Children from about five years want a robot fighter that walks by itself and can also be posed and played with by hand. We need a battery-powered walking toy combat robot. It carries a toy blaster in one hand and has a working claw for the other. As it walks it swings its arms, turns its head, makes sounds and flashes lights. It is used indoors on hard floors, gets dropped, and is held fast while it runs.

It is a cheap toy, sold in volume. The maker is a plastics toy factory with its own toolroom, painting and assembly lines. The usual trade suppliers offer castings, sheet metal, turned and formed parts, springs, electronics and standard hardware.

| Need | Target or limit |
|---|---|
| Volume | 100,000 a year |
| Size standing, arms down | at most 190 wide, 140 deep, 280 mm high |
| Mass with cells | at most 600 g |
| Supply | 4.5 V from household AA cells (IEC R6, up to 14.5 × 50.5 mm) |
| Cell compartment | opens only with a tool, sheds no small parts |
| Walking speed, fresh cells | at least 40 mm/s |
| Stability | does not tip over on a 10° slope |
| Poses by hand, held while walking | arm 130° forward and 50° back, elbow 80°, head 35° each way |
| Claw | opens at least 15 mm, holds 15 g |
| Leg or arm held while it runs | no damage |
| Toy standard, twist | 0.45 N m for 10 s on head, arm and forearm |
| Toy standard, pull | 67 N for 10 s on head, hands and legs, in any direction |

---

## What a child does to it

Walking is the light duty. The hard cases are the 67 N pull, the 0.45 N m twist and a hand that holds a limb while the motor runs. So every driven limb needs something that slips, and the posed head, shoulders and elbows need solid stops. Low price points to one motor for legs, arms and head.

## Shuffling instead of stepping

| Choice | Alternative | Why it loses |
|---|---|---|
| Both feet stay down on one-way rollers | Lift each foot in turn | Each sole ends short of the centre plane, so the body would fall toward the lifted foot unless it also swayed |
| Four spur stages | Worm gear, 150:1 | At about 35 % efficiency it gives 0.05 N m, which is all that walking with raised arms needs |
| O-ring friction joints | Bare plastic press fit | Its grip would hang on a few hundredths of a millimetre, which is ordinary moulding scatter |

A crankshaft lies across the torso, 27 mm above the hip axis. Its two pins, 4 mm off centre and 180° apart, run in slots of two leg bars. Each leg swings asin(4/27) = 8.5° either way. With 92 mm from hip to ankle, a foot travels 2 × 92 × 4/27 = 27 mm, so one turn of the crank walks about 55 mm.

The foot must stay level or the rollers lose the floor. A second bar, 12 mm behind the leg's pivot, forms a parallelogram with the leg and holds a roller carriage flat. A pawl on each front roller lets it turn forward only, so the foot moving back grips while the other rolls ahead. A peg on the shin tips the foot shell about 6° at the end of each push, which looks like a step.

The rollers stand at 30 mm ahead and 29 mm behind. With the centre of mass about 130 mm up, a 10° slope shifts it 130 × tan 10° = 23 mm. Both arms held out move it 0.09 N m / 4.8 N = 18.8 mm forward and as much up, which makes 148.8 × tan 10° + 18.8 = 45 mm. Turned back 60°, they move it 16 mm rearward and 9 mm up, which makes 139 × tan 10° + 16 = 41 mm. Either way the robot tips. So it does walking downhill with arms down: the crank raises both 30°, which makes 132.5 × tan 10° + 9.4 = 33 mm. The rollers must stand more than 45 mm ahead and, as the arms are to turn back 80°, 44 mm behind, on longer feet that have to be worked out within the 140 mm depth.

## One motor and a clutch

A size 130 motor gives 1 mN m at 8,000 rpm. Four stages of 10 to 35 teeth make 3.5⁴ = 150, so the crank turns at 53 rpm with 1 × 150 × 0.7 = 0.1 N m. Walking should need about 0.03 N m, still to be measured. Two arms held out weigh about 0.09 N m at the shoulders. They swing ±15° per crank turn, which adds 0.09 × 0.26 = 0.02 N m.

The output gear rides on six 45° dogs under a coil spring. The spring gives 15 N, rising to 19 N at the crest. At 5 mm radius and friction of 0.2 the clutch lets go at 19 × 5 × 1.5 = 0.14 N m. A held leg therefore slips the clutch and spares the teeth. The motor also has its own resettable fuse.

The shaft is a 3 mm steel hexagon, which sets the two crank wheels opposite each other without a jig.

## Legs against the pull

Each leg bar is 3 mm spring steel strip, greased where the nylon crank pin slides in its slot and where it swings on a fixed 3 mm steel rod. A pull down the leg's middle bends the rod over up to 14 mm: 67 × 14 / 2.65 = 354 MPa, which even cold-drawn steel takes.

Pulled fore or aft, the bar's top meets a rib in the torso at 9°, just past the stride, so the crank pin is spared. The moment is 67 × 122 = 8.2 N m. On the bar's 17 mm width, less its eye, that makes 57 MPa, close to acetal's yield of about 65 MPa. The rib, 47 mm above the hip, pushes back with 174 N. Beside the crank slot the bar is only two strips, 3.9 mm wide. There tension and bending add up to 174 × 20 / 9.1 / 11.7 + 87 × 4.4 / 7.6 = 83 MPa, which acetal would not survive and steel does.

The rod carries both forces: (67 × 14 + 174 × 7.5) / 2.65 = 846 MPa. Cold-drawn steel yields at about 600 MPa, so the rod is hard-drawn spring wire, which takes over 1,000 MPa. It also presses on the near wall of the gearbox with (67 × 38.75 + 174 × 32.25) / 23.5 = 349 N. On 3 × 2.5 mm of ABS that makes 47 MPa, just past its yield of about 45 MPa. That is a shortfall.

Sideways the bar is only 3 mm thick. An acetal bar and a cold-drawn rod together would yield at about 1.3 + 1.6 = 2.9 N m, or 24 N at the sole. A thicker bar would push the arm bars, legs and shoulders outward. So the strip is hard-rolled to at least 600 MPa yield; steel adds 36 g a robot. Beside the upper thigh screw's 7.2 mm hole it takes (17 − 7.2) × 3² / 6 × 600 = 8.8 N m sideways, against 67 × 110 = 7.4 N m there. Its seats in thigh and torso, and the rod's in the gearbox, have to be worked out for these loads. Until then both pulls are missed.

## Arms and head that swing and still hold a pose

An arm bar on each crank pin rocks a shoulder rocker of 15.5 mm radius: 2 × asin(4/15.5) = 30° of swing. The pod grips the rocker through an O-ring squeezed 25 %, estimated to slip at 0.16 N m. The heavier arm needs about 0.05 N m held out, so poses stay. A held arm slips the ring before the drive is hurt. Elbow, wrist and neck use the same idea with lighter squeeze.

A hand pulled outward bends the acetal rocker at its hollow 8 mm neck: 67 × 103 / 48 = 144 MPa, over twice its yield.

A ball on the left rocker works a fork on the neck post and turns the head through about 35°. To hold a head posed at 35°, the ball must sit farther out and turn it only 20°, and the stops must move to 35 + 20 = 55°. Before that the chin would meet the edge of the chest, so it must be cut shorter, and the helmet's room over the chest and in the neck guard has to be checked.

The hanging claw passes the knee guard by about 1 mm, and 0.6° of droop would use that up. The shoulder bores are therefore offset 0.1 mm against the arm's weight. At the far end of the moulding scatter the claw may still graze the guard. The arms must move 8 mm out, to 184 mm across, which also takes open jaws past the guard and a shut claw past the calf.

## A claw worked by one button

The button's wedge presses the tails of both jaws and opens them about 20 mm. A spring of 3.2 N, 5 mm above the pivots, closes the tips 27 mm below with 3.2 × 5/27 = 0.6 N. At friction 0.3 that holds 0.35 N, against 0.15 N for 15 g.

## Materials and moulds

At 100,000 a year the moulds are well spread, so nearly every made piece is an injection moulding. Limb shells split along the middle, so they leave a two-part mould without undercuts, with 1° of draft outside. Separate colours are separate pieces, which leaves paint only for silver. Walls are mostly 1.5 mm, which keeps the mass down.

| Pieces | Material | Process |
|---|---|---|
| Torso, head, limb and gearbox shells, claw | ABS | injection moulded |
| Visor, belly lens | red PC | injection moulded |
| Foot and arm bars, rockers, carriage plates, pawls, stepped and output gears, button | acetal | injection moulded |
| Leg bars | spring steel strip, hard-rolled | blanked, edges of eyes and slot coined |
| Pinion, last gear, clutch, crank wheels | PA6 | injection moulded |
| Rollers; tyres | HDPE; TPE | injection moulded |
| Crankshaft | C10C steel, nickel plated | cold headed |
| Cell contacts | brass C260, nickel plated | stamped |
| Springs | spring steel | coiled |
| Sound board | FR4 | etched and soldered |
| Motor, speaker, switch, LEDs, pins, hip rods, axles, screws, O-rings, plugs | – | bought |

Three of the four gear meshes pair nylon with acetal, which run well together.

## Cells, board and leads

Three AA cells stand in the back. Ribs beside each plus contact keep a reversed cell out of the circuit. The cover hooks in at the top and is held by one captive M2.5 screw in a brass insert, because it is opened often.

The board slides into grooves on the gearbox. Six pairs of leads plug into it: supply, motor, speaker, belly light, visor and blaster. The blaster's pair runs through the hollow right shoulder and past the elbow.

## Building it face down

Feet, legs, arms, head and drive are built as separate groups. The front shell lies face down as the nest. Head and drive drop in, and each arm slides 4.4 mm inward onto its bar. The leads are plugged in, then three large screws and one small one close the back and lock everything. The knee guards are cemented on after that, and the cells and their cover go in last. For service, those four screws open the torso, and a loop in the supply leads lets the back lie aside.

## Against the brief

| Target | Verdict |
|---|---|
| Size | Met: about 168 × 122 × 254 mm |
| Mass | Estimated at 485 to 535 g with the steel leg bars; to be weighed |
| Supply, compartment | Met: each AA cell has 14.7 × 55 mm, spring included, for 14.5 × 50.5 mm; captive screw |
| Speed | 48 mm/s; losing a full ratchet tooth (3.7 mm) and 0.7 mm of slot play each stride leaves 41. Not shown until slip is measured; more ratchet teeth would add margin |
| 10° slope | Arms down, 23 mm of shift against 30 mm to the front rollers and 29 mm to the rear ones. Missed on paper when the crank raises the arms (33 mm), with both held out (45 mm) or turned back (41 mm); to be tested with arms forward and back. Facing downhill it rolls away, as nothing brakes the rollers; the buyer has yet to be asked about that |
| Poses, arm and elbow | Forward (150°) and elbow (90°) met. Back missed: the 60° stop turns with the rocker, so with the arm raised 30° by the crank only 30° is left. The rocker's lug must allow 80°, and the rear rollers then need 44 mm. Hold while walking to be tested. An arm turned back passes the calf only with its elbow bent |
| Poses, head | Reaches 40° each way, but missed while walking: the drive turns the head through 35°, so a head posed far round meets its stop and slips |
| Claw | Opening met, 20 mm; grip to be tested. Open jaws on a hanging arm can brush the knee guard |
| Held limb | Clutch and O-rings slip first; to be tested |
| Twist | Taken by solid stops, the shoulder's backed by its arm bar and the crank; to be tested |
| Pull on head and arms, and down a leg | To be tested. An arm pulled outward misses on paper: the rocker's neck needs steel or more section |
| Pull on a leg, fore and aft | Missed on paper: bar and rod take it, but the rod loads the gearbox's wall to 47 MPa |
| Pull on a leg, sideways | Missed: the bar takes 67 N, but its seats are not yet made for it |
| Sounds, lights | Speaker and three LEDs are drawn; the board's circuit is still to be laid out |
| Drops | Not shown; shells, cemented pieces and cell cover to be drop-tested |
| Volume, low cost | Suited to moulding; not costed |

## To do next

None of this is in the model below yet, and all four hold up its release:

1. Work out the seats of leg bars and hip rods, then pull the legs every way.
2. Spread the rollers, then try the slope with arms posed.
3. Cut the head's swing, widen its stops and shorten the chin.
4. Move the arms out, strengthen their rockers and widen their rear stop.

design.py (build123d, millimetres) builds the pieces and their assembly, and ends with product, the parts list, where each made piece names the folder of its shop programs. Part 1 of 4:

FILE: design.py
"""Walking warrior robot toy. It faces -y and its own left is +x. Limb pieces have x = 0 on their limb's middle and the heights of the upright robot."""
import math
from bisect import bisect
from functools import cache, reduce
from itertools import accumulate

from build123d import *


# Axes; pairs are (y, z)
HEIGHT = 254
LEG_X, POD_X = 27, 62
ARM_X = POD_X + 1  # 1 mm outside the pod's middle so that the claw clears the knee guard
SHOULDER, ELBOW, HIP, ANKLE = (0, 187), (-3, 155), (0, 122), (2, 30)
CRANK, THROW = (0, 149), 4
SHOULDER_RANGE, ELBOW_RANGE, HEAD_RANGE = (-150, 60), 90, 40  # by hand
CRANK_POSE, HEAD_POSE = 168, -17
SHOULDER_POSE = {1: -11, -1: -3}

# Mouldings
WALL, DRAFT, CORE_DRAFT = 1.5, 1, 0.6
CEMENT = 0.06  # bond line
PLAY = 0.2  # on running diameters
FAR = 60  # runs clear through any piece
# Tapping screws: diameter, length, head, head height, pilot, clearance, post, well, boss round the well
SMALL, LARGE = (2.2, 6.5, 4.2, 1.8, 1.75, 2.5, 4.2, 4.7, 7), (2.6, 8, 4.9, 2.2, 2.05, 2.9, 5, 5.4, 7.8)
SPIGOT, SCREW_FLOOR = 1, 1.4  # a post's end locates in the other half; the head bears behind this floor
# Friction journals with an O-ring 8 x 1.5: squeezed 25 % in the shoulders (0.16 N m), 13 % in neck and wrist (0.05 N m)
JOURNAL, GROOVE, WIRE_BORE, RING_CORD, RING_GROOVE, RING_SEAT = 10.2, 8, 5, 1.5, 2, 3
TIGHT_GROOVE, LIGHT_SEAT = 8.15, 10.6
ELBOW_AXLE, ELBOW_SEAT, ELBOW_JOINT = 7, 9.45, 4.6  # an O-ring 7 x 1.5 is squeezed 18 % on the axle (0.07 N m); x where the axle seats

# Torso: rows are (z, half width, depth, fullness); front outlines are right halves in (x, z, corner radius)
CHEST = ((160, 34.2, 35, 2.6), (164, 37, 37.6, 2.6), (170, 40, 39.5, 2.6), (179, 42.3, 40.3, 2.7), (187, 42.5, 38.6, 2.7), (194, 41.3, 32.8, 2.6),
         (200.5, 36.2, 25, 2.4), (205.3, 29.5, 16.5, 2.2), (208.2, 22, 9, 2))
BELLY = ((101, 10, 9, 2.6), (103, 14.2, 15, 2.8), (107, 16.3, 19, 3), (114, 16.7, 22, 3), (121, 19.5, 23.6, 2.7), (130, 28, 25, 2.4),
         (138, 34.4, 26, 2.3), (144, 33.4, 27.6, 2.3), (152, 32.4, 30.2, 2.3), (166, 32.2, 33, 2.3))
BACK_DEPTHS, LOIN_DEPTHS = (21, 22.5, 24, 24.5, 24.5, 22.5, 18.5, 13.5, 8), (8, 13, 16.5, 18.5, 19.5, 20, 20, 20, 19.5, 19.5)
CHEST_WALL, INLAY, BELLY_TOP = 2.1, 1.1, 162
NECK_OPENING = [(19.5, 220), (19.2, 200, 12), (11, 190.5, 16)]
BAND, BAND_END = [(46, 184.8), (20, 181, 120), (0, 180.6, 300), (0, 186.3, 200), (20, 187.6, 80), (46, 196.6)], -14
OVAL = [(6.5, 162.2, 10), (15.5, 167.3, 1.5), (7.5, 174, 12)]
STERNUM = [(21, 158), (18.3, 163.6), (14, 167.6)]
SOUND_SLOTS = [(183.6, 10, 1.2), (177.8, 18.6, 1.4)]  # z, long, high
STUDS = [(27.3, 170), (33.4, 172), (29.4, 165.6)]
BEZEL, WINDOW, BEZEL_HEIGHT = [(16, 159.9), (13, 151.7), (17.2, 140), (8.8, 123.2), (0, 120.5)], [(9.3, 157.4), (14.2, 140), (9.3, 129.4)], 2.2
HIP_ARCH = [(50, 142), (33, 139.8, 10), (22.2, 135.6, 12), (16.9, 125.5, 12), (16.7, 108), (50, 108)]
FLANK_TUBES, TUBE_D, TUBE_TIP = [(30.2, 155.4), (29.8, 146.2)], 8.4, 17.5
CROTCH_TAB = [(3.9, 104), (3.9, 94.8, 3.7)]
TORSO_SCREWS, TAB_SCREW = [(32, 198), (-32, 198), (0, 109.5)], [(0, 98.7)]  # from behind
# Battery box on the back: the bay takes three IEC R6 cells
PACK, PACK_BACK, PACK_SKIRT = [(27.3, 207.3, 2.5), (27.3, 139.5, 2)], 43, [(26, 147), (26, 143), (15, 131.5, 2)]
BAY, BAY_FLOOR, CELL, CELL_PITCH = (22.5, 143.8, 199.6), 26.8, (14.3, 50.3), 14.9
COVER, COVER_SCREW, COVER_HOOKS = [(25, 203.5, 0.6), (25, 142, 0.6), (5.5, 142, 1), (4.6, 130.5, 4)], [(0, 135.2)], (-12, 12)
PACK_BUMPS, SWITCH_AT, SWITCH_FACE, SWITCH, SWITCH_TRAVEL = (175.5, 184.5, 193.5), (-33.6, 184.5), 21.5, (5.6, 11, 5), 3
COVER_THREAD, COVER_INSERT = (2.5, 8), (3.5, 4)  # a captive screw in a brass insert, as it is opened often
COVER_WAIST, RETAINER, INSERT_DEPTH = (1.8, 5.1), (4.2, 1.75, 0.5), 3.5  # the screw's waist; the washer on it: outside, bore, thick
LINK_LUGS, END_LUGS, LUG_SIZE = CELL_PITCH / 2, 5.9, (2, 1.4)  # each contact is folded over behind the floor: places; width and fold
CONTACT_LEG, CONTACT_BRIDGE = 2.8, (11, 14.2)  # half width under a cell; from and to above the floor
PIP_GUARD = (3.1, 4.3, 0.7, 10.4)  # ribs beside each plus pip hold a reversed cell off the contact: from, to, proud, high
CONTACT, TAG_EYE, CELL_SPRING = 0.4, (-2.8, 0.9), dict(wire=0.5, outer=4.8, active_coils=4, free_length=8, fitted_length=4.7)
BOARD, BOARD_AT = (22, 36, 1.2), (15.4, 158)  # in two grooves on the gearbox's back: y of its underside and z of its middle
WIRE, WIRE_PITCH = 0.8, 1.25  # 28 AWG; the pitch of Molex PicoBlade plugs and sockets
SOCKET, PLUG = (5.5, 4.25, 3.5), (2.8, 3.35, 2.5, 1.2)  # long, wide, high; the plug's nose, and its grip
SOCKETS = {"muzzle": (1, 0), "motor": (1, -6), "supply": (1, -12),
           "speaker": (-1, 0), "visor": (-1, -6), "belly": (-1, -12)}  # the board's edge as seen from behind, and the height on it
SPEAKER, SPEAKER_Y, SPEAKER_Z, BELLY_LED = (27, 4.5), -29.6, 175.4, (-19.5, 139)
# Collar
COLLAR = [(32, 186), (29, 195, 14), (23, 202.2, 14), (13, 206, 20)]
COLLAR_HEM, COLLAR_HALF, COLLAR_DECK, COLLAR_WALL = 189.6, 21.5, (28.4, 201.5, 203), (23.2, 26.9, 24.7, 222)  # wall: inside, foot and top radius, top
COLLAR_CROWN = 203.4  # underside of the thick top that bears a pull on the head
COLLAR_HOLLOW = 16.4  # y where the dome's hollow ends, a wall ahead of the step down to the deck
COLLAR_WINGS, COLLAR_TONGUE = (25.2, -7), (9, 33)  # half width and end in y: they lie in slots of the chest and of the back

# Head, looking straight ahead
SKULL = ((206.5, 12, 16, 3), (208.5, 14.8, 20.5, 3.2), (214, 17.2, 22.5, 3.2), (222, 18.8, 22.5, 2.8), (230, 18.8, 22, 2.4), (238, 17.2, 20, 2.2),
         (244, 13.8, 15.8, 2.1), (248, 9, 10.3, 2), (250, 4.5, 5, 2))
NAPE_DEPTHS = (12, 15.5, 18.5, 20, 19.6, 17.2, 13.4, 8.8, 4.4)
BROW = ((228.3, 17.6, 31.8, 1.9), (231, 17.3, 30.6, 1.9), (238, 15, 25.2, 1.9), (243, 11, 18.6, 2), (246, 7.5, 13, 2))
CREST = [(4.4, 240), (6.4, 246.5, 1), (5.8, 258)]
CREST_SIDE = [(-15, 236), (-15.6, 244), (-21, 252.3), (0, HEIGHT), (8, 253, 8), (15.5, 246), (15.5, 236)]
CREST_EYE, LAMP, LAMP_D = [(2.2, 244.6), (4.7, 247), (4.3, 251.3)], (12.4, 242.4), 6
EAR = [(-9.6, 222, 2.5), (-5.4, 230, 4), (0, 232.4), (30, 231.6), (30, 223), (12, 222.4, 8), (0, 214.4), (-4.6, 215.4, 3)]  # runs on round the nape
EAR_Z, EAR_X = 223.4, 21.6
EAR_SHELL = ((212, 20.2, 17.4, 2.3), (222, 21.6, 21.2, 2.2), (230, 21.4, 21.2, 2.2), (235, 20.4, 19.8, 2.2))
CHEEK_GUARD = [(11.5, 208.4, 0.6), (11.5, 215.4, 0.6), (14.2, 219.4, 0.6), (17.4, 219, 1), (15.4, 208.5, 1)]
CHEEK_PLAN = [(18.4, 2), (18.4, -12.6), (12.6, -21.4)]
FACE, FACE_Y = (11.2, 228.3), -18.5  # half width and top of the flat that carries visor and mouth guard
VISOR = ((219.7, 11, 7, 3.4), (224, 11, 7.5, 3.4), (228.1, 11, 7.9, 3.4))
MOUTH = ((205.8, 5.5, 8.6, 2), (209, 9.2, 10, 1.75), (215, 10.9, 10.6, 1.75), (219.5, 10.9, 9.8, 2.1))
HELMET_FOOT, HELMET_RING, HELMET_SCREWS = SKULL[0][0], 212, [(0, 249.6), (12.6, 217), (-12.6, 217)]  # ring and lower screws
# A fin meets two ribs in the neck guard: half width, heights, reach; radius, foot, width
NAPE_FIN, HEAD_STOP = (2.1, 206.8, 211, 22.6), (19.4, 205.8, 3.2)

# Shoulder pods: the ball is (radius, x, corner radius), and +x is outward
POD_INNER, POD_RING = 19.1, -14.1
POD = [(0, -POD_INNER - 0.13), (10.8, 0.27 - POD_INNER), (17.2, -13, 10), (20.3, -5, 14), (20.3, 5, 14), (16.5, 13.5, 12), (9, 18.4, 5), (0, 18.9)]
POD_PLATE, POD_FRONT, BADGE_FOOT, BADGE_TILT = [(10, 203.6, 1), (12.7, 197, 6), (12.7, 173.6, 11)], -21, 193, 17
POD_FLUTES = (-7.5, -4.5, -1.5, 1.5, 4.5, 7.5)
POD_CRADLE = (186.5, 187.6)  # this rib holds the upper arm's top
POD_CAP, POD_BARRELS, POD_SCREWS = (13.6, 11.4, 207.8), [(15.6, 193.2), (15.8, 183.2)], [(0, 200.4), (ARM_X - POD_X, 175)]
BADGE, BADGE_STUDS = [(6.1, 0.3, 0.6), (8.5, 10.4, 0.6)], [(3.5, 7.2), (-3.5, 7.2), (0, 3.1)]
# Upper arm and elbow
UPPER_ARM, UPPER_HALF, UPPER_BEVEL = [(-13.5, 188.5), (13.5, 188.5), (13.5, 151, 8), (8, 144.6, 4), (-13.5, 144.6, 10.3)], 12.3, 2.6
UPPER_DOWEL, HUB_NOTCH = (8.4, 164), (6.2, 180.6)  # clocks the halves; half width and floor of the notch for the rocker's hub
TONGUE_HALF, TONGUE_R, TONGUE_NECK, ELBOW_NUB = 5.3, 9.5, 8.3, (4.5, 149)
# Forearms: profiles are (radius, z) about the line under the elbow
LEFT_FOREARM = [(0, 92.3), (13.2, 92.6), (15.8, 118), (16, 134.3), (10.3, 144.1), (0, 144.3)]
LEFT_BANDS, LEFT_RIBS = [(16.8, 118, 134), (15.5, 107, 118.5)], (120.3, 125.6, 131)
LEFT_BLOCK, LEFT_DISC = [(-15.5, 113, 2), (9.5, 113, 2), (9.5, 133.5, 1), (-15.5, 133.5, 1)], (126, 9)
LEFT_SCREWS, WRIST_FOOT, WRIST_RING = [(-3, 128), (-3, 108)], 90.3, 96.2
RIGHT_FOREARM = [(0, 93), (12.2, 93.3), (12.3, 102, 6), (16, 111, 6), (16.4, 138.5), (9, 143.9), (0, 144.1)]
RIGHT_RINGS, RIGHT_SCREWS = [(18, 133.4, 137.6), (17.3, 129.6, 131.6)], [(6.5, 134), (-8, 86.2)]
FIST, FIST_HALF, FINGERS = [(-14, 99.5, 7), (-21, 92, 7), (-20, 70, 12), (8, 69, 13), (11.5, 90, 8), (7, 99.5, 7)], 14.6, (-16.5, -8.6, -0.7, 7.2)
SHIELD = ((103.5, 10, 4.6, 2.2), (112, 13.2, 6.8, 2.3), (125, 14.2, 7.9, 2.3), (138, 13.6, 7.1, 2.3), (150, 9.4, 5, 2.1), (160, 3.4, 2.9, 2))
SHIELD_SEAT = 13.3
# Blaster: rows are (z, front, back, half width, fullness)
BLASTER = ((38.5, -62.5, -54, 4.6, 2), (42, -65.5, -49, 7.3, 2.3), (50, -67.3, -43, 9, 2.5), (60, -66, -37.5, 9.2, 2.6), (75, -64, -36, 9.2, 2.6),
           (92, -63, -36.5, 9, 2.6), (104, -59.5, -44, 7.5, 2.3), (110, -56.8, -48.5, 4.4, 2))
STOCK = [(-56, 100), (-56, 124, 1), (-49, 124, 1), (-46, 120), (-36, 121), (-33, 124.5), (-23.5, 124.5, 1), (-24, 112), (-33, 99), (-40, 94)]
STOCK_EYE = [(-46.5, 111), (-46.5, 115.5), (-41, 115.5), (-42.5, 111)]
MAGAZINE, GRIP = [(-49, 46), (-41, 42.5, 1), (-33.5, 52, 1), (-33.5, 60, 1), (-42, 66)], (-40, -2, 80.4, 92, 5.2)
BLASTER_DISC, MUZZLE, BLASTER_SCREWS, TRIM = (-42, 87, 18.6, 13.4), (-53, 12.4, 34), [(-42.5, 104.5), (-56, 52)], 1.3
TRIM_EDGE = [(-59.5, 30), (-58.5, 40, 4), (-53, 47, 6), (-43.5, 51.5, 5), (-43, 63, 6), (-48, 73), (-52.4, 82, 8), (-52.4, 92, 8), (-49.5, 98),
             (-52, 104), (-57, 106), (-57, 130), (-20, 130), (-20, 30)]
TRIM_WINDOW = [(-75, 62.5), (-50.5, 66, 1), (-55.5, 79, 8), (-58.5, 89, 6), (-75, 93)]
HANDLE = [(-64.6, 69.5), (-70.5, 78, 4), (-70.5, 88, 8), (-67, 98, 10), (-60.5, 105.5), (-59.5, 101), (-64.2, 96, 7), (-67.2, 87.5, 5),
          (-67.2, 79, 2), (-64.4, 75)]
MUZZLE_LED = (8, 9, 11)  # a standard 8 mm LED: body, flange, height
# Claw: (x, z) about the wrist's axis
PALM, PALM_HALF, PALM_BOSS = [(16.6, 76.3, 1), (16.2, 89.9, 1)], 9.5, [(5.4, 74.8), (9.2, 89.4)]
JAW_PIVOT, JAW_HALF, JAW_OPEN = (11, 81), 4.5, 20
JAW = [(0.05, 52), (6.3, 52, 1), (17, 66.3, 2), (18.3, 74.3, 1), (15, 77, 1), (14.6, 83.5, 3), (11.8, 87.6, 1), (8.3, 87.6), (8.3, 84.4),
       (6.4, 81.5, 1), (2.2, 81.5), (2.2, 79.6), (8.3, 78.6, 2), (9.6, 73.8, 2), (9.3, 66.4, 2), (2.3, 56.7, 1), (0.05, 56.7)]
JAW_POCKET = [(5, 54, 0.6), (15.5, 67.2, 1), (16.6, 73.4, 1), (11.2, 76, 1), (10.9, 65.8, 2), (4, 55.8, 0.6)]
BUTTON, BUTTON_Z = 7.4, 82.3
BUTTON_TRAVEL, WEDGE, STEM_HALF = 3.4, 2.8, 3.5
CLAW_SPRING, CLAW_SPRING_Z = dict(wire=0.4, outer=4.2, active_coils=8, free_length=22, fitted_length=16.6), 86

# Legs: side outlines are (y, z, corner radius)
THIGH = [(-8, 55), (17, 55), (17.5, 122, 60), (17.5, 139.5, 17.3), (-17.5, 139.5, 17.3), (-17.5, 111, 40), (-8, 88, 20)]
THIGH_OUTER, THIGH_INNER = 13.3, 9.7
THIGH_FOOT, KNEE_SHELF = 68.5, (70.4, 71.5)  # the thigh stands in the shin's top and in a shelf below it
THIGH_PANELS = [([(10, 106), (18.6, 108), (18.6, 119), (10, 121)], 6), ([(10, 88), (18.1, 88.5), (18.1, 95), (10, 96)], 5)]
THIGH_WINDOW = [(-9, 116, 2), (14.8, 116, 2), (14.8, 145), (-7.4, 145), (-7.4, 136), (-9, 128)]  # lets the bars up into the belly
THIGH_SCREWS = [(0, 110), (0, 96)]
SHIN = [(-10, 86.5), (19.5, 86.5), (20.5, 30), (-22.5, 30), (-14, 48, 30), (-14, 62, 20), (-16, 70)]
SHIN_HALF, CHEEK_HALF, FOOT_ROOM = 15.2, 18.4, 16.7
CHEEK = [(2, 46, 12), (17.5, 36, 6), (15, 20, 10), (1, 12.5, 9), (-8, 25, 20), (-15, 34, 3)]
SHIN_MOUTH = [(-30, 35.2), (-14, 35.2), (-8, 40), (10, 40), (14, 38.2), (30, 38.2), (30, 5), (-30, 5)]
SHIN_SKIRT = [(-30, 35.2), (-17, 35.2), (-12, 32.2), (14, 33), (18, 38.2), (30, 38.2), (30, 5), (-30, 5)]
CALF = ((38.5, 4, 18, 12, 2), (46, -4, 24.5, 19, 2.1), (56, -7, 29, 22.4, 2.1), (66, -4, 30, 23.2, 2.1), (76, 3.5, 27.5, 20.4, 2.1),
        (84, 9, 21, 14, 2.2))
CALF_RIBS, CALF_RIB = (55, 63, 71), 1.8
STRAP, STRAP_HALF = [(12, 39), (23, 39), (31.5, 53, 25), (32, 71, 20), (25, 81), (12, 81)], 10
ANKLE_DISC, ANKLE_HALF = 16.5, 23.2
KNEE_SCREW = (1, 77)  # through shin and thigh, under the knee guard's ear
SHIN_SCREWS = [(-7, 50), (20.5, 59), KNEE_SCREW]
KNEE, KNEE_HALF = [(-5, 69.2), (-19.4, 69.2), (-23.4, 80, 30), (-24.1, 90), (-11.5, 90), (-9, 85.5), (-5, 85.5)], 14.2
KNEE_RIBS = [(-21.3, 71.4), (-22.8, 75.5), (-24, 79.6), (-24.7, 83.7), (-25, 87.8)]
GUARD = ((63.5, -19.5, 8, 16.6, 5.4), (72, -23.6, 8, 16.7, 5.4), (82, -26.2, 8, 16.7, 5), (92, -27, 8, 16.4, 4.6), (100, -26.4, 6, 15.4, 4),
         (106, -24.8, 2, 13.2, 3.5), (109, -23, -2, 10.4, 3))
GUARD_BACK = [(-13, 60), (-7, 67.5), (-6, 86), (-11.5, 95), (-15.5, 105), (-17, 112), (20, 112), (20, 60)]
GUARD_WINDOW, GUARD_STRIP = [(-32, 68.8), (-13, 68.8, 1), (-16, 90.4, 1), (-32, 90.4)], 3.8
GUARD_EAR, GUARD_SCREW = [(-9, 68.5), (5, 70.5, 6.5), (5, 84, 6.5), (-9, 85)], [(-20.3, 98.5)]
# Feet: half plans are (x, y, corner radius)
SOLE = [(23.8, -49.5, 11), (24, -6.5, 1), (21.3, -5.5, 1), (21.3, 11.5, 1), (24, 12.5, 1), (23.6, 39.5, 13)]
SOLE_LOW, SOLE_FLOOR, SOLE_TOP, SOLE_RIM = 1.5, 3, 5.8, 1.3
HEEL_RISE = (26, 40, 1.6)  # from and to in y, and how much: 1 mm is left under the heel when the toe is up
SOLE_BUMPS, BUMP = [(22.3, -37), (22.5, -26), (22.4, 19), (21.5, 27)], 5
DECKS = [([(23.8, -49.5, 11), (24, -6.5, 1.8)], 12.3, 19.3), ([(24, 12.5, 1.8), (23.6, 39.5, 13)], 18.5, 16)]  # toe and heel: plan, height in front and behind
WAIST, WAIST_TOP = (21.2, -17, 23), 12.8
INSTEP_PLAN = [(16.6, -47), (16.6, 33, 5)]
INSTEP = [(-44.8, -3), (-44.5, 14, 6), (-38.5, 26.6, 14), (-27.5, 35.3, 3), (-25, 35.3), (-24.8, 24.2), (5, 24.2), (5.2, 35), (17, 35, 4),
          (27, 27, 12), (32.5, 15), (32.5, -3)]
INSTEP_LEAN, INSTEP_EDGE, INSTEP_RIBS = 7, 3, 4
STEP_BACKING = [(-40, 21), (-22, 33.5), (-22, 45), (-40, 45)]  # keeps a wall behind the instep's steps
ROLLERS, ROLLER_D, ROLLER_HALF, TREAD, ROLLER_RIBS = (-30, 29), 13, 8.5, 13, 24  # far enough apart to stand on a slope of 10 degrees with the arms down, but not with both held out or turned back
TYRE_SEAT, TOE_HINGE = 6, 21  # the hub's hexagon; y of the pin that the foot swings on
RATCHET, PAWL_PIVOT, PAWL_PIN = (11, 4.8, 3.3), (-20.5, 11.5), 2.4  # teeth, tip and root radius
PAWL_STOP, PAWL_LIFT = (-23.6, 15.7), 20  # a pin over the pawl lets it lift so many degrees, so it always falls back
AXLE, HINGE_PIN, ANKLE_PIN, HEEL_PIN = (2, 22), (2, 28), (3, 40), (3, 22)
STOP_PIN, AXLE_KNURL = AXLE, (2.2, 2)  # the pawl's stop is an axle too; the knurl on one end: across, long
CARRIAGE = [(-33.6, 3.2, 3), (32.4, 3.2, 3), (32.4, 10, 3), (22.4, 11, 6), (17.4, 22, 6), (17.4, 33.6, 3), (-1.6, 33.6, 3), (-1.6, 24, 8),
            (-10, 18.4, 8), (-26.3, 18.4, 2.6), (-26.3, 10), (-33.6, 10, 1)]
CARRIAGE_X = (8.8, 10.8)
TOE_PEG, TOE_PEG_D, TOE_LIFT = (2.4, 18), 4.2, 6.8  # as the leg ends its push, this peg on the shin tips the foot up
TOE_SLOT = [(-3.3, 13.2), (5.1, 13.2), (5.5, 45), (-3.9, 45)]
SOLE_SCREWS, SOLE_JOINT = [(0, -41.4), (16.4, 28.2), (-16.4, 28.2)], 6
# Bars, as x from the leg's middle
LEG_BAR, FOOT_BAR, FOOT_BAR_RIB, ARM_BAR = (-8, -5), (-4.4, -1.9), 4, (-4.7, -2.3)
LEG_BAR_EDGE = [(6.2, 89.8, 6), (6.6, 97, 20), (8.5, 110, 20), (8.5, 126, 20), (6.5, 140, 20), (6.5, 155, 20), (4, 163, 10), (4, 170.5, 1)]
BAR_OFFSET, BAR_PLAY, PIN, HIP_ROD = 12, 0.1, 3, 60  # the parallelogram that keeps a foot level, and the play in each of its eyes
ARM_BAR_LENGTH, ROCKER_ARM = 34.7, 15.5  # the crank raises each arm 30 degrees from hanging, and lowers it again
BAR_BACKING, BAR_BACKING_Z = (18, 20.6, 21.9), (176, 186)  # a rib behind each arm bar's head: x of its web, its back and its face; heights
BAR_BACKING_END, BAR_BACKING_LEAD = 10, (1, 0.3)  # y of that rib's end; its lead-in: long, deep
BAR_KEEPER = (139.9, 141.1)  # a shelf in the torso holds each leg on its rods
HIP_STOP, HIP_STOP_X, HIP_STOP_Z = 9, (18.5, 21.7), (167.2, 168.6, 170.8)  # a leg forced past its stride meets these, which spare the crank pin

# Gear train: four stages of 10 to 35 teeth, 150 to 1
PINION_TEETH, WHEEL_TEETH, MODULE, LAST_MODULE, SHIFT, BACKLASH = 10, 35, 0.5, 0.6, 0.35, 0.1
TRAIN_LEANS, MESH_GAP = (-38, 68, -45, 10), 0.05  # from the crankshaft up to the motor, in degrees behind the vertical
GEAR_FACE, GEAR_STEP, FIRST_GEAR_X, OUTPUT_FACE = 2.5, 3, 7.5, (-2.3, 1.2)
GEAR_PIN, HUB, SLEEVE, DOGS, DOG_HEIGHT = (2, 14), 7, 5, 6, 0.8
CRANKSHAFT, SHAFT_END, SHAFT_GRIP = 3, 17.3, 0.08  # a hexagon: across its flats, x of its ends
CRANK_PIN, CRANK_PIN_END, CRANK_SCREW_HEAD = 5, 4.2, 6.2  # in the leg bar and in the arm bar; the flange that keeps both on
CLUTCH_SPRING = dict(wire=0.7, outer=6.6, active_coils=2.5, free_length=8.8, fitted_length=5.6)
CLUTCH_DISC, DOG_FACE, CLUTCH_END = (13, 1.3), -0.3, 5  # the disc lies in the output gear's recess
MOTOR, MOTOR_FACE = (20, 15, 25), 5.5  # the cradle takes a size 130 can: across, over the flats, long
GEARBOX_HALF, WHEEL = 12, (12.2, 16.7, 18.7)  # x of the crank wheel's collar, disc and face
GEARBOX = [(-6.5, 115.5, 3), (15.3, 115.5, 6), (15.3, 125, 3), (13.4, 128, 3), (13.4, 192.4, 2), (-15.8, 192.4, 3), (-19.6, 164, 10), (-19.6, 154, 8),
           (-12, 140, 6), (-6.5, 134, 3)]
GEARBOX_SCREWS, GEARBOX_PEGS, GEARBOX_STAY = [(-1.8, 131.5), (8.8, 174.2)], [(13.4, 132), (13.4, 186)], 123
STAY_WEBS = (7.5, 0.5, 111.5)  # brace the belly's peg against a pull on a leg: half span, half thickness, foot on the screw post
MOTOR_RIBS = [(1, 2), (-1, 3), (1, -5), (-1, -3)]  # side and height of the ribs round the can's front; two more lie on its top
WIRE_FORKS = {1: [(10, 178), (-11, 178), (10, 173.2), (-14, 173.2)], -1: [(10.4, 170)]}  # keep the leads off motor shaft and bars
# Shoulder rockers and neck
ROCKER_X, ROCKER_RIB, ROCKER_END, LUG, STOP_RIB, STOP_EDGE = (25, 28), (28.3, 29.7), 54, 2.8, (-7.65, -5.5), 2.6
ROCKER_BORE, SADDLE = 3.5, (-9.8, -8.2)  # the pod's outer bearing lies on the hub's end
SAG = PLAY / 2  # the shoulder's bores are set off against the arm's weight, so that it hangs plumb and clears the knee guard
CHEST_RIB, ROCKER_SLIDE = (32.7, 34.1), 4.4  # laid in the chest, a rocker slides this far inward onto its bar; the back's rib then locks it
FINGER, FINGER_BALL, FINGER_ROOT, FORK_END = (8.2, 198.5), 3.6, (22.2, 24.9), 10.6  # x and z of the ball that turns the neck
POST_FOOT, POST_FLANGE, POST_TOP = 196.3, 200.6, 215.5
WIRE_SLIT = 1.3  # leads are laid into the neck post and the right rocker through this


def spot(axis, u, v, h):
    """The point at height h along the axis; u and v are the other two coordinates in the order x, y, z."""
    return Vector({"x": (h, u, v), "y": (u, h, v), "z": (u, v, h)}[axis])


def tan(degrees):
    return math.tan(math.radians(degrees))


def swung(point, degrees, about=(0, 0)):
    c, s = math.cos(math.radians(degrees)), math.sin(math.radians(degrees))
    u, v = point[0] - about[0], point[1] - about[1]
    return about[0] + u * c - v * s, about[1] + u * s + v * c


def rect(u0, u1, v0, v1, r=0):
    return [(u0, v0, r), (u1, v0, r), (u1, v1, r), (u0, v1, r)]


def around(u, v, wide, high, r=0):
    return rect(u - wide / 2, u + wide / 2, v - high / 2, v + high / 2, r)


def hexagon(flats):
    return [swung((flats / math.sqrt(3), 0), 60 * k) for k in range(6)]


def flipped(corners):
    return [(-c[0], *c[1:]) for c in corners]


def both(half):
    """A symmetric outline from its right half."""
    return [*half, *flipped([c for c in half[::-1] if c[0]])]


def stroke(a, b, wide, r=0):
    """The outline of a straight line of that width."""
    way = math.degrees(math.atan2(b[1] - a[1], b[0] - a[0]))
    return [(*swung(c[:2], way, a), r) for c in rect(a[0] - wide / 2, a[0] + math.dist(a, b) + wide / 2, a[1] - wide / 2, a[1] + wide / 2)]


def outlines(place, corners, levels):
    """Sketches of the corners (u, v, radius), one for each level (height, inset)."""
    points, radii = [Vector(*c[:2]) for c in corners], [c[2] if len(c) > 2 else 0 for c in corners]
    count = len(points)
    ways = [(points[(k + 1) % count] - points[k]).normalized() for k in range(count)]
    hand = math.copysign(1, sum(points[k - 1].cross(points[k]).Z for k in range(count)))
    turns = [math.atan2(ways[k - 1].cross(ways[k]).Z, ways[k - 1].dot(ways[k])) for k in range(count)]
    inward = [Vector(-w.Y, w.X) * hand for w in ways]
    wires = []
    for h, inset in levels:
        moved = [points[k] + (inward[k - 1] + inward[k]) * (inset / (1 + math.cos(turns[k]))) for k in range(count)]
        lead = [max(r - inset * math.copysign(1, turn * hand), 0.2) * abs(math.tan(turn / 2)) if r else 0 for r, turn in zip(radii, turns)]
        room = [min(1, ((moved[k] - moved[k - 1]).length - 0.1) / (lead[k - 1] + lead[k] + 1e-9)) for k in range(count)]
        lead = [lead[k] * min(room[k], room[(k + 1) % count]) for k in range(count)]
        edges, at = [], lambda p: place(p.X, p.Y, h)
        for k in range(count):
            start, end = moved[k] - ways[k - 1] * lead[k], moved[k] + ways[k] * lead[k]
            edges.append(Edge.make_line(at(moved[k - 1] + ways[k - 1] * lead[k - 1]), at(start)))
            if radii[k]:
                crown = moved[k] + (ways[k] - ways[k - 1]).normalized() * (lead[k] * abs(math.tan(turns[k] / 4)))
                edges.append(Edge.make_three_point_arc(at(start), at(crown), at(end)))
        wires.append(Wire(edges))
    return wires


def stack(axis, corners, levels):
    """An outline lofted straight from level to level (height, inset)."""
    return Solid.make_loft(outlines(lambda u, v, h: spot(axis, u, v, h), corners, levels), ruled=True)


def pad(axis, corners, h0, h1, inset=0, draft=DRAFT, edge=0, bevel=0):
    """An outline extruded from h0 to h1, narrowing by the draft. The far edge is rounded or bevelled; an inset thins sides and far face alike."""
    way = math.copysign(1, h1 - h0)
    h1, edge, bevel = h1 - way * inset, edge and max(edge - inset, 0.3), bevel and max(bevel - 0.6 * inset, 0.3)
    lean = inset + (abs(h1 - h0) - bevel) * tan(draft)
    solid = stack(axis, corners, [(h0, inset), (h1 - way * bevel, lean), *[(h1, lean + bevel)] * bool(bevel)])
    return solid.fillet(edge, solid.faces().sort_by(Axis((0, 0, 0), spot(axis, 0, 0, way)))[-1].edges()) if edge else solid


def plate(axis, corners, h0, h1, draft=DRAFT):
    """An outline drawn both ways from a parting at height 0."""
    return stack(axis, corners, [(h0, abs(h0) * tan(draft)), (0, 0), (h1, abs(h1) * tan(draft))])


def prism(axis, corners, h0, h1, inset=0):
    return Solid.extrude(Face(outlines(lambda u, v, h: spot(axis, u, v, h), corners, [(h0, inset)])[0]), spot(axis, 0, 0, h1 - h0))


def block(x0, x1, y0, y1, z0, z1):
    return Solid.make_box(abs(x1 - x0), abs(y1 - y0), abs(z1 - z0), Plane((min(x0, x1), min(y0, y1), min(z0, z1))))


def beyond(axis, side, h=0):
    """All that lies on that side of height h."""
    return prism(axis, rect(-300, 300, -300, 300), h, h + side * 300)


def turned(axis, u, v, profile, inset=0, seam=203):
    """A profile (radius, height, corner radius) revolved about the line through u, v; its two ends are closed to that line."""
    profile = [(c[0] or 1, *c[1:]) for c in profile]  # a cone ends in a small flat
    whole = [*profile, *flipped(profile[::-1])]
    flat = Face(outlines(lambda r, h, _: Vector(r, h), whole, [(0, inset)])[0]).split(Plane.YZ)
    out, along = spot(axis, *swung((1, 0), seam), 0), spot(axis, 0, 0, 1)
    return Solid.revolve(Plane(spot(axis, u, v, 0), out, out.cross(along)) * flat, 360, Axis(spot(axis, u, v, 0), along))


def peg(axis, u, v, d, h0, h1, draft=CORE_DRAFT, tip=0, dome=0):
    """A round pin, d across at h0 and narrowing to h1, with a chamfered or rounded tip."""
    way, r = math.copysign(1, h1 - h0), d / 2 - abs(h1 - h0) * tan(draft)
    end = [(r, h1 - way * tip), (r - tip, h1)] if tip else [(r, h1, dome)]
    return turned(axis, u, v, [(d / 2, h0), *end])


def ball(d, x, y, z):
    return Pos(x, y, z) * Rot(31, 17, 0) * Solid.make_sphere(d / 2)


def blended(rows, count):
    """Rows at even steps, on curves that pass through the given ones without overshooting them."""
    steps = [math.hypot(b[0] - a[0], max(abs(q - p) for p, q in zip(a[1:4], b[1:4]))) for a, b in zip(rows, rows[1:])]
    rates = [[(q - p) / h for p, q in zip(a, b)] for a, b, h in zip(rows, rows[1:], steps)]
    slopes = [rates[0], *([2 * p * q / (p + q) if p * q > 0 else 0 for p, q in zip(a, b)] for a, b in zip(rates, rates[1:])), rates[-1]]
    run, out = [0, *accumulate(steps)], []
    for i in range(count):
        k = min(bisect(run, s := run[-1] * i / (count - 1)), len(steps)) - 1
        t, h = (s - run[k]) / steps[k], steps[k]
        out.append([(1 + 2 * t) * (1 - t) ** 2 * a + t * (1 - t) ** 2 * h * p + t * t * (3 - 2 * t) * b + t * t * (t - 1) * h * q
                    for a, b, p, q in zip(rows[k], rows[k + 1], slopes[k], slopes[k + 1])])
    return out


def arch(place, u0, u1, high, n):
    """A half section from u0 to u1; n is 2 for an ellipse and 5 for nearly square. Its feet lean in for draft."""
    lean, turns = tan(2) * high, [k * math.pi / 200 for k in range(201)]
    rise = [abs(math.sin(t)) ** (2 / n) if 0 < k < 200 else 0 for k, t in enumerate(turns)]
    fine = [place((u0 + u1) / 2 + ((u1 - u0) / 2 - lean * r) * math.copysign(abs(math.cos(t)) ** (2 / n), math.cos(t)), high * r)
            for t, r in zip(turns, rise)]
    run = [0, *accumulate((b - a).length for a, b in zip(fine, fine[1:]))]
    spots = [(bisect(run, s := run[-1] * k / 10) - 1, s) for k in range(1, 10)]
    points = [fine[0], *(fine[i] + (fine[i + 1] - fine[i]) * ((s - run[i]) / (run[i + 1] - run[i])) for i, s in spots), fine[-1]]
    ways = [(place(-lean, way * high) - place(0, 0)).normalized() * (run[-1] / 10) for way in (1, -1)]
    return Wire([Edge.make_spline(points, ways, parameters=list(range(11)), scale=False), Edge.make_line(fine[-1], fine[0])])


@cache
def hull(axis, side, rows, inset=0, foot=0.4, count=13):
    """Half a sculpted body on that side of its parting, lofted through rows (z, from, to, depth, fullness) or, if symmetric, (z, half width, depth, fullness)."""
    fine, moved = blended([r if len(r) == 5 else (r[0], -r[1], *r[1:]) for r in rows], 150), []
    for k, row in enumerate(fine):
        a, b = fine[max(k - 4, 0)], fine[min(k + 4, 149)]
        slopes = [(b[i] - a[i]) / (b[0] - a[0]) for i in (1, 2, 3)]
        mean = (slopes[1] - slopes[0] + 2 * slopes[2]) / 4
        up = inset * mean / math.hypot(1, mean)
        moved.append((row[0] + up, *(row[i + 1] + s * up + way * inset * math.hypot(1, s) for i, (s, way) in enumerate(zip(slopes, (1, -1, -1)))),
                      row[4]))
    low, top = rows[0][0] + inset, rows[-1][0] - inset
    kept = [r for r in moved if low - 1e-6 <= r[0] <= top + 1e-6]
    kept = [(low, *kept[0][1:]), *kept[3:-3:6], (top, *kept[-1][1:])]
    sections, sunk = [], foot + inset / 4
    for z, u0, u1, high, n in blended(kept, count):
        tilt = tan(DRAFT) * (1 - 2 * (z - low) / (top - low))
        sections.append(arch(lambda u, h: spot(axis, u, z + tilt * h, side * (h - sunk)), u0, u1, high + sunk, n))
    return Solid.make_loft(sections)


def united(*solids):
    return reduce(lambda whole, solid: whole.fuse(solid), solids)


def less(solid, *tools):
    return reduce(lambda rest, tool: rest.cut(tool), tools, solid)


def remove(*solids):
    """Cuts each in turn from the piece that is being built."""
    for solid in solids:
        add(solid, mode=Mode.SUBTRACT)


def posts(axis, side, places, screw=SMALL, h=0, reach=36):
    """Cored posts that take the screws, from their spigots to the shell's wall."""
    start = h - side * SPIGOT
    return [peg(axis, *p, screw[6], start, h + side * reach,
                -CORE_DRAFT).cut(peg(axis, *p, screw[4] + 0.04, start - side * 0.2, start + side * 9 * screw[4])) for p in places]


def spigots(axis, side, places, screw=SMALL, h=0):
    """The posts' ends, which enter the other half."""
    return [peg(axis, *p, screw[6] - 0.1, h + side * 0.5, h - side * SPIGOT, tip=0.3).cut(peg(axis, *p, screw[4] + 0.08, h - side * 2, h + side, 0))
            for p in places]


def bosses(axis, side, places, screw=SMALL, h=0):
    """The towers round the screw wells."""
    return [peg(axis, *p, screw[8], h or -side * 0.2, h + side * FAR, -CORE_DRAFT) for p in places]


def wells(axis, side, places, screw=SMALL, h=0):
    """Well for the head, clearance hole, and the seat for the post's spigot."""
    seat, bore, well = screw[6] / 2, screw[5] / 2, screw[7] / 2
    profile = [(seat + 0.05, -0.5), (seat + 0.05, SPIGOT), (bore, SPIGOT), (bore, SPIGOT + SCREW_FLOOR), (well, SPIGOT + SCREW_FLOOR),
               (well + FAR * tan(CORE_DRAFT), FAR)]
    return [turned(axis, *p, [(r, h + side * k) for r, k in profile]) for p in places]


def bearing(axis, u, v, d, h0, h1):
    return peg(axis, u, v, d, h0, h1, 0)


def eye(y, z, d, x0, x1, lead=0.3):
    """A bore along x with a lead-in at each face."""
    return turned("x", y, z, [(d / 2 + lead + 0.1, x0 - 0.1), (d / 2, x0 + lead), (d / 2, x1 - lead), (d / 2 + lead + 0.1, x1 + 0.1)])


def journal(start, lip, ring, end, root=GROOVE):
    """Profile of a friction journal: a groove for the shell's lip from height lip, and one for the O-ring about height ring."""
    r, g, half = JOURNAL / 2, GROOVE / 2, RING_GROOVE / 2
    return [(r, start), (r, lip - 0.25), (g, lip - 0.15), (g, lip + WALL + 0.15), (r, lip + WALL + 0.25), (r, ring - half - 0.1),
            (root / 2, ring - half), (root / 2, ring + half), (r, ring + half + 0.1), (r, end - 0.4), (r - 0.4, end)]


def other_hand(piece):
    return piece.mirror(Plane.YZ)


# Torso
BACK, LOIN = (tuple((*r[:2], depth, r[3] + 0.3) for r, depth in zip(rows, depths)) for rows, depths in ((CHEST, BACK_DEPTHS), (BELLY, LOIN_DEPTHS)))


def depth_at(rows, x, z):
    """How far a symmetric hull stands off its parting there."""
    _, half, depth, n = min(blended(rows, 200), key=lambda r: abs(r[0] - z))
    return depth * (1 - (abs(x) / half) ** n) ** (1 / n)


def chest_skin(inset):
    return hull("y", -1, CHEST, inset)


def belly_hull(inset):
    return hull("y", -1, BELLY, inset, 0.6, 17)


def flanks(side, inset):
    """Two tubes on each flank, and the tab under the crotch."""
    tubes = [turned("y", s * x, z, [(TUBE_D / 2 + 0.2, -side * 3), (TUBE_D / 2 - 0.3, side * TUBE_TIP, 3.4)], inset) for x, z in FLANK_TUBES
             for s in (1, -1)]
    return [*tubes, peg("y", *TAB_SCREW[0], 3, -side * 2, side * (6.2 - inset)) if inset else pad("y", both(CROTCH_TAB), -side, side * 6.2, bevel=1)]


@cache
def belly_skin(inset):
    return united(belly_hull(inset), *flanks(-1, inset))


def hip_arches(side):
    return [pad("y", corners, -side, side * FAR, draft=-CORE_DRAFT) for corners in (HIP_ARCH, flipped(HIP_ARCH))]


def hip_clearance(side):
    """Room for the hip rods and the thighs."""
    thighs = [turned("x", *HIP, [(r, s * x) for r, x in ([(8, 13), (8.3, 30)] if side < 0 else [(13, 17.5), (15.7, 18), (17.8, 20.4), (18, 30)])])
              for s in (1, -1)]
    return thighs + [pad("y", rect(s * 12.6, s * 20, HIP[1] - 6.5, HIP[1] + 4), -1, HIP[0] + BAR_OFFSET + 1.9) for s in (1, -1) if side > 0]


def shoulder_bores(side):
    """The hub lies on the wall's bore and under the ribs'; the back's rib runs in a groove of the rocker."""
    (y, z), (inner, outer), d = SHOULDER, ROCKER_RIB if side > 0 else CHEST_RIB, GROOVE if side > 0 else JOURNAL
    return [*(bearing("x", y, z + SAG, JOURNAL + PLAY, s * (outer + 2), s * 50) for s in (1, -1)),
            *(bearing("x", y, z - SAG, d + PLAY, s * (inner - 1), s * (outer + 1)) for s in (1, -1))]


def rocker_ribs(side):
    """The rockers' inner bearings, braced by the screw bosses above them."""
    inner, outer = ROCKER_RIB if side > 0 else CHEST_RIB
    return [pad("y", rect(s * inner, s * outer, SHOULDER[1] - 8, SHOULDER[1] + 9.6), -side * 0.2, side * 45, draft=-0.5) for s in (1, -1)]


def bar_keepers(side):
    return [pad("y", rect(s * (LEG_X + LEG_BAR[1] + 0.45), s * 40, *BAR_KEEPER), -side * 0.2, side * 45, draft=-0.5) for s in (1, -1)]


def hip_stops(side):
    """Ribs of T section whose ends meet the top of each leg bar; in front they also reach in to flank the gearbox."""
    (inner, outer), (low, high, top) = HIP_STOP_X, HIP_STOP_Z
    face = [swung((side * LEG_BAR_EDGE[-1][0], z), -side * HIP_STOP, HIP) for z in (160, 180)]
    tee = [(inner if side > 0 else GEARBOX_HALF + 0.1, low), (outer, low), (outer, high), (outer - 1, high), (outer - 1, top), (inner + 1, top),
           (inner + 1, high), (inner if side > 0 else GEARBOX_HALF + 0.1, high)]
    behind = prism("x", [*face, (side * 40, 180), (side * 40, 160)], -30, 30)
    return [pad("y", corners, side * 10, side * 45, draft=-0.5) & behind for corners in (tee, flipped(tee))]


def bar_backing(side):
    """A rib of T section that keeps an arm bar's pin in its rocker: the left one's in the chest, the right one's in the back."""
    (web, rear, face), (low, high), (long, deep), end = BAR_BACKING, BAR_BACKING_Z, BAR_BACKING_LEAD, BAR_BACKING_END
    under, over = ((low + high + s * (face - rear)) / 2 for s in (-1, 1))
    tee = [(face, low), (face, high), (rear, high), (rear, over), (web, over), (web, under), (rear, under), (rear, low)]
    lead_in = [(face - 2 * deep, end - long), (face + deep, end + 2 * long), (face + deep, end - long)]
    return pad("y", [(-side * x, z) for x, z in tee], side * end, side * 45,
               draft=-0.5).cut(prism("z", [(-side * x, side * y) for x, y in lead_in], low - 1, high + 1))


def collar_slot(start, end):
    """For the collar's deck, closing on it toward the end."""
    _, low, top = COLLAR_DECK
    return pad("y", rect(-30, 30, low - 0.15, top + 0.15), start, end, draft=0.5)


def band_outline(inset=0, draft=0):
    lower, upper = BAND[:2], BAND[4:]
    return pad("y", [*lower, *flipped(lower[::-1]), *flipped(upper[::-1]), *upper], BAND_END - inset, -FAR, inset, draft)


def sound_slots():
    return [pad("y", around(0, z, long, high, 0.5), -34, -FAR, draft=-DRAFT) for z, long, high in SOUND_SLOTS]


def chest_windows():
    return [pad("y", both(NECK_OPENING), 1, -FAR, draft=-CORE_DRAFT), *sound_slots()]


def chest_openings():
    return [belly_hull(-CEMENT), *shoulder_bores(-1)]


@cache
def make_chest():
    with BuildPart() as chest:
        add(chest_skin(0))
        studs = [(s * x, z) for x, z in STUDS for s in (1, -1)]
        remove(united(band_outline(0.1, -CORE_DRAFT), prism("y", both(OVAL), -20, -FAR)).cut(chest_skin(INLAY)),
               *(peg("y", *p, 5.2, -10, -FAR, -1).cut(chest_skin(0.5)) for p in studs))
        add(prism("y", both(STERNUM), -20, -FAR).cut(chest_skin(0.7)), mode=Mode.SUBTRACT)
        add([peg("y", *p, 3.9, -14, -0.7 - depth_at(CHEST, *p), dome=1.5) for p in studs])
        seat = turned("y", 0, SPEAKER_Z, [(SPEAKER[0] / 2 + 1.3, SPEAKER_Y + 2.5), (SPEAKER[0] / 2 + 1.6, -45)]).cut(peg("y", 0, SPEAKER_Z,
            SPEAKER[0] - 2, SPEAKER_Y + 1, -46), peg("y", 0, SPEAKER_Z, SPEAKER[0] + 0.15, SPEAKER_Y, -20, -1))
        seat = seat & pad("y", rect(-20, 20, SPEAKER_Z - 8, SPEAKER_Z + 8), -20, -50, draft=-DRAFT)
        shelves = ((-8, 8, SPEAKER_Y - 0.4), (7, 30, -23.5), (-30, -7, -23.5))  # carry the collar's hem and stiffen the neck opening
        ledges = [pad("y", rect(a, b, COLLAR_HEM - 1.6, COLLAR_HEM - 0.25), edge, -45, draft=-0.5) for a, b, edge in shelves]
        guides = [less(pad("y", rect(s * (COLLAR_HALF + 0.15), s * (COLLAR_HALF + 1.45), COLLAR_DECK[1] - 1.6, 212), 0.2, -30, draft=-0.5),
                       collar_slot(1, COLLAR_WINGS[1] - 0.1), block(-30, 30, -4.6, 1, 190, COLLAR_DECK[1])) for s in (1, -1)]  # hold the collar's wings
        remove(less(chest_skin(CHEST_WALL), seat, *ledges, *guides, *hip_stops(-1), bar_backing(-1), *rocker_ribs(-1),
                    *posts("y", -1, TORSO_SCREWS[:2], LARGE)), beyond("y", 1))
        remove(*chest_openings(), *chest_windows())
        add(spigots("y", -1, TORSO_SCREWS[:2], LARGE))
    return chest.part


@cache
def make_chest_band():
    with BuildPart() as band:
        add(chest_skin(-0.15) & band_outline(0.15))
        remove(chest_skin(INLAY - CEMENT), sound_slots()[0])
    return band.part


@cache
def make_chest_oval():
    with BuildPart() as oval:
        add(chest_skin(-0.9) & prism("y", both(OVAL), -20, -FAR, 0.1))
        add(chest_skin(INLAY - CEMENT), mode=Mode.SUBTRACT)
        crease = [(-16, 168.6), (-7, 165.6, 20), (7, 165.6, 20), (16, 168.6), (16, 169.2), (7, 166.2, 20), (-7, 166.2, 20), (-16, 169.2)]
        add(prism("y", crease, -20, -FAR).cut(chest_skin(-0.55)), mode=Mode.SUBTRACT)
    return oval.part


def belly_windows():
    return [pad("y", both(WINDOW), -19, -FAR, draft=-CORE_DRAFT), pad("y", rect(-50, 50, BELLY_TOP, 180), 1, -FAR, draft=-CORE_DRAFT),
            *hip_arches(-1)]


@cache
def make_belly():
    with BuildPart() as belly:
        add(belly_skin(0))
        lines = [stroke((0, 104), (0, 120), 0.5),
                 *(stroke((s * a, b), (s * c, d), 0.5) for s in (1, -1)
                   for a, b, c, d in ((22.5, 159, 20.5, 151), (20.5, 150.2, 23.5, 142.3), (18.5, 140, 28, 141.4)))]
        add([prism("y", line, -5, -FAR).cut(belly_hull(0.3)) for line in lines], mode=Mode.SUBTRACT)  # panel lines
        add([peg("y", s * x, z, TUBE_D + 0.9, 1, -0.72 * TUBE_TIP, 1, tip=0.25) for x, z in FLANK_TUBES for s in (1, -1)])  # sleeves
        y = GEARBOX[0][0]
        stay = turned("y", 0, GEARBOX_STAY, [(0.9, y + 1.8), (1.3, y + 1.3), (1.32, y), (1.8, y), (2.05, -30)])  # the gearbox is laid on this
        span, half, foot = STAY_WEBS
        webs = pad("y", both([(span, GEARBOX_STAY + half), (span, GEARBOX_STAY - half), (half, GEARBOX_STAY - half), (half, foot)]), y - 0.2, -30, draft=-0.5)
        remove(less(belly_skin(WALL), stay, webs, *bar_keepers(-1), *posts("y", -1, TORSO_SCREWS[2:], LARGE), *posts("y", -1, TAB_SCREW)), beyond("y", 1))
        remove(*belly_windows(), *hip_clearance(-1))
        add([*spigots("y", -1, TORSO_SCREWS[2:], LARGE), *spigots("y", -1, TAB_SCREW)])
    return belly.part

@cache
def make_bezel():
    with BuildPart() as bezel:
        add(belly_hull(-BEZEL_HEIGHT) & pad("y", both(BEZEL), -20, -FAR, draft=CORE_DRAFT))
        remove(belly_hull(-CEMENT), pad("y", both(WINDOW), -19, -FAR, draft=-DRAFT))
    return bezel.part


@cache
def make_belly_lens():
    """Cemented behind the window; the LED is glued into its boss."""
    y, z = BELLY_LED
    with BuildPart() as lens:
        add(belly_hull(WALL + CEMENT) & prism("y", both(WINDOW), -15, -FAR, -1.6))
        add([belly_hull(0.2) & pad("y", rect(s * 3.4, s * 6.4, 131, 156.4, 1), -18, -40, draft=0.5) for s in (1, -1)])  # pipes
        add([prism("y", around(s * 4.9, z, 4, 0.6), -15, -FAR).cut(belly_hull(0.6)) for s in (1, -1) for z in (136, 142.5, 149)],
            mode=Mode.SUBTRACT)  # their joints
        add([belly_hull(0.8) & prism("y", around(0, 147 + 2.1 * k, 7.4, 1.1), -15, -FAR) for k in range(5)])  # rungs
        add(belly_hull(WALL + 1.4).cut(peg("y", 0, z, 5.4, y, -40, -DRAFT)), mode=Mode.SUBTRACT)
        add(peg("y", 0, z, 3.16, y + 1, y - 4.4), mode=Mode.SUBTRACT)
    return lens.part


@cache
def back_skin(inset):
    foot, (x, z) = -1 - inset, SWITCH_AT
    return united(hull("y", 1, BACK, inset), hull("y", 1, LOIN, inset, 0.6, 17), *flanks(1, inset),
                  pad("y", both(PACK), foot, PACK_BACK, inset, bevel=0.6), pad("y", both(PACK_SKIRT), foot, 35, inset, bevel=3),
                  pad("y", both([(8.2, 147), (7, 127.6, 6)]), foot, PACK_BACK - 0.3, inset, bevel=0.6),
                  pad("y", around(x + 1.5, z, 12.4, 17, 2), foot, SWITCH_FACE, inset))


def bay(grow=0):
    half, low, top = BAY
    return pad("y", rect(-half - 2.4 * grow, half + 2.4 * grow, low - grow, top + grow), BAY_FLOOR - grow, PACK_BACK + 20, draft=-0.5)


COVER_SEAT = PACK_BACK - WALL
CELL_Y, CELL_X = BAY_FLOOR + CELL[0] / 2 + 0.1, (-CELL_PITCH, 0, CELL_PITCH)
TAGS = [(-CELL_PITCH, BAY[2] - 0.6), (CELL_PITCH, BAY[1] + 0.6)]  # plus and minus pass the floor here
LINKS = [(-CELL_PITCH / 2, BAY[1] + 0.6), (CELL_PITCH / 2, BAY[2] - 0.6)]
INSERT_TOP = COVER_SEAT - INSERT_DEPTH


def back_windows():
    """All that is sunk from behind."""
    x, z = SWITCH_AT
    return [bay(), pad("y", rect(-BAY[0] - 1.7, BAY[0] + 1.7, BAY[1] + 9, BAY[2] - 9), BAY_FLOOR + 0.3, FAR, draft=-0.5),
            pad("y", both(COVER), COVER_SEAT, FAR, draft=-DRAFT),
            *(pad("y", around(*p, 3.6, 1.2), BAY_FLOOR - 3, BAY_FLOOR + 1, draft=0) for p in TAGS),
            *(prism("y", around(u + s * lug, level, LUG_SIZE[0] + 0.4, 1.2), BAY_FLOOR - 3, BAY_FLOOR + 1)
              for places, lug in ((TAGS, END_LUGS), (LINKS, LINK_LUGS)) for u, level in places for s in (1, -1)),
            *(prism("y", rect(u - 3.2, u + 3.2, BAY[2] - 1, COVER[0][1]), COVER_SEAT - 2.6, FAR) for u in COVER_HOOKS),
            pad("y", around(x, z, 3.3, 3.1 + SWITCH_TRAVEL + 0.4, 0.3), SWITCH_FACE - 2, FAR, draft=-DRAFT),
            peg("y", *COVER_SCREW[0], COVER_INSERT[0] + 0.02, INSERT_TOP + 1, INSERT_TOP - 5.2),
            peg("y", *COVER_SCREW[0], RETAINER[0] + 0.3, INSERT_TOP, COVER_SEAT + 1, -DRAFT),
            *hip_arches(1)]


def back_openings():
    return [peg("z", 0, 0, 2 * COLLAR_WALL[1] + 0.4, COLLAR_DECK[2], 215, 0),
            pad("y", both([(PACK[0][0] + 0.3, COLLAR_DECK[1] + 0.8), (PACK[0][0] + 0.3, 215)]), -1, 10.5), *shoulder_bores(1), *hip_clearance(1)]


@cache
def make_back():
    (x, z), (near, far, proud, high) = SWITCH_AT, PIP_GUARD
    with BuildPart() as back:
        add(back_skin(0))
        add([peg("y", s * 26.8, level, 4.6, 10, 35, 0.8, dome=1.8) for level in PACK_BUMPS for s in (1, -1)])
        add([peg("y", x, z + s * 6.2, 3.8, SWITCH_FACE - 0.5, SWITCH_FACE + 2.2, 3, dome=1.4) for s in (1, -1)])  # guard the switch
        add([peg("y", *p, LARGE[8] + 0.6, 3, 17.5, tip=0.2) for p in TORSO_SCREWS[:2]])
        add([hull("y", 1, LOIN, -0.5, 0.6, 17) & prism("y", around(0, 119, 1, 12), 5, FAR)])
        frame = pad("y", around(x, z, SWITCH[0] + 2.4, SWITCH[1] + 2.4), SWITCH_FACE - WALL - 4.5, 30,
                    draft=-0.5).cut(pad("y", around(x, z, SWITCH[0] + 0.3, SWITCH[1] + 0.3), 15, 31, draft=0.5))
        inside = [bay(WALL), frame, peg("y", *COVER_SCREW[0], 2 * COVER_INSERT[0], INSERT_TOP - 6.6, FAR, -CORE_DRAFT),
                  pad("y", both([(9, 143), (8, 128)]), COVER_SEAT - 1.3, FAR), pad("y", rect(-28, 28, 140.4, 143), 33, FAR, draft=-DRAFT),
                  *rocker_ribs(1), *bar_keepers(1), *bosses("y", 1, TORSO_SCREWS, LARGE), *bosses("y", 1, TAB_SCREW)]
        inside += [turned("y", 0, level, [(1.2, y - 1.6), (1.5, y - 1.2), (1.53, y), (1.9, y), (2.2, PACK_BACK)]) for y, level in GEARBOX_PEGS]
        inside += [pad("y", rect(-0.6, 0.6, level - 2.6, level + rise), y + 0.2, PACK_BACK + 2, draft=-0.5)
                   for (y, level), rise in zip(GEARBOX_PEGS, (4.5, 7))]  # webs along the pegs
        inside += [pad("y", rect(u - 0.6, u + 0.6, BAY[2] + 0.5, 210), BAY_FLOOR - 1, 45, draft=-0.5).cut(collar_slot(BAY_FLOOR - 2, COLLAR_TONGUE[1] + 0.1))
                   for u in (-5, 5)]  # hold the collar's tongue
        remove(less(back_skin(WALL), *inside), beyond("y", -1))
        add([rib & beyond("y", -1, BAY_FLOOR - 0.5) for rib in (*hip_stops(1), bar_backing(1))])
        remove(*back_openings(), *back_windows(), *wells("y", 1, TORSO_SCREWS, LARGE), *wells("y", 1, TAB_SCREW))
        add([pad("y", rect(u - 0.9, u + 0.9, BAY[1] + CONTACT + 1.2, BAY[2] - CONTACT - 1.2), BAY_FLOOR - 0.5, BAY_FLOOR + 3.5)
             for u in (-CELL_PITCH / 2, CELL_PITCH / 2)])  # between the cells
        add([pad("y", rect(u + s * near, u + s * far, end - inward * 0.6, end + inward * (CONTACT + proud)), BAY_FLOOR - 0.5, BAY_FLOOR + high, draft=0.5)
             for u, end, inward in zip(CELL_X, (BAY[2], BAY[1], BAY[2]), (-1, 1, -1)) for s in (1, -1)])  # beside the plus pips
    return back.part


@cache
def make_battery_cover():
    top = COVER[0][1]
    with BuildPart() as cover:
        add(prism("y", both(COVER), COVER_SEAT, PACK_BACK, 0.15))
        add([block(u - 3, u + 3, COVER_SEAT - 1.3, COVER_SEAT - 0.1, top - 3,
                   top + 1.4).fuse(block(u - 3, u + 3, COVER_SEAT - 1, COVER_SEAT + 0.5, top - 3, top - 0.15)) for u in COVER_HOOKS])
        add([prism("y", around(s * 15.5, 192 + 2.2 * k, 13, 1.1, 0.4), PACK_BACK - 0.2, PACK_BACK + 0.6) for s in (1, -1) for k in range(5)])  # louvres
        add([prism("y", around(0, 180, 26, 14, 1), PACK_BACK - 0.2, PACK_BACK + 0.6),
             *(turned("y", s * 15.5, 163, [(5, PACK_BACK - 0.2), (3, PACK_BACK + 1.2, 2)]) for s in (1, -1))])
        add(bearing("y", *COVER_SCREW[0], COVER_THREAD[0] + 0.3, 30, FAR), mode=Mode.SUBTRACT)
    return cover.part


def collar_skin(inset):
    return turned("z", 0, 0, COLLAR, inset)
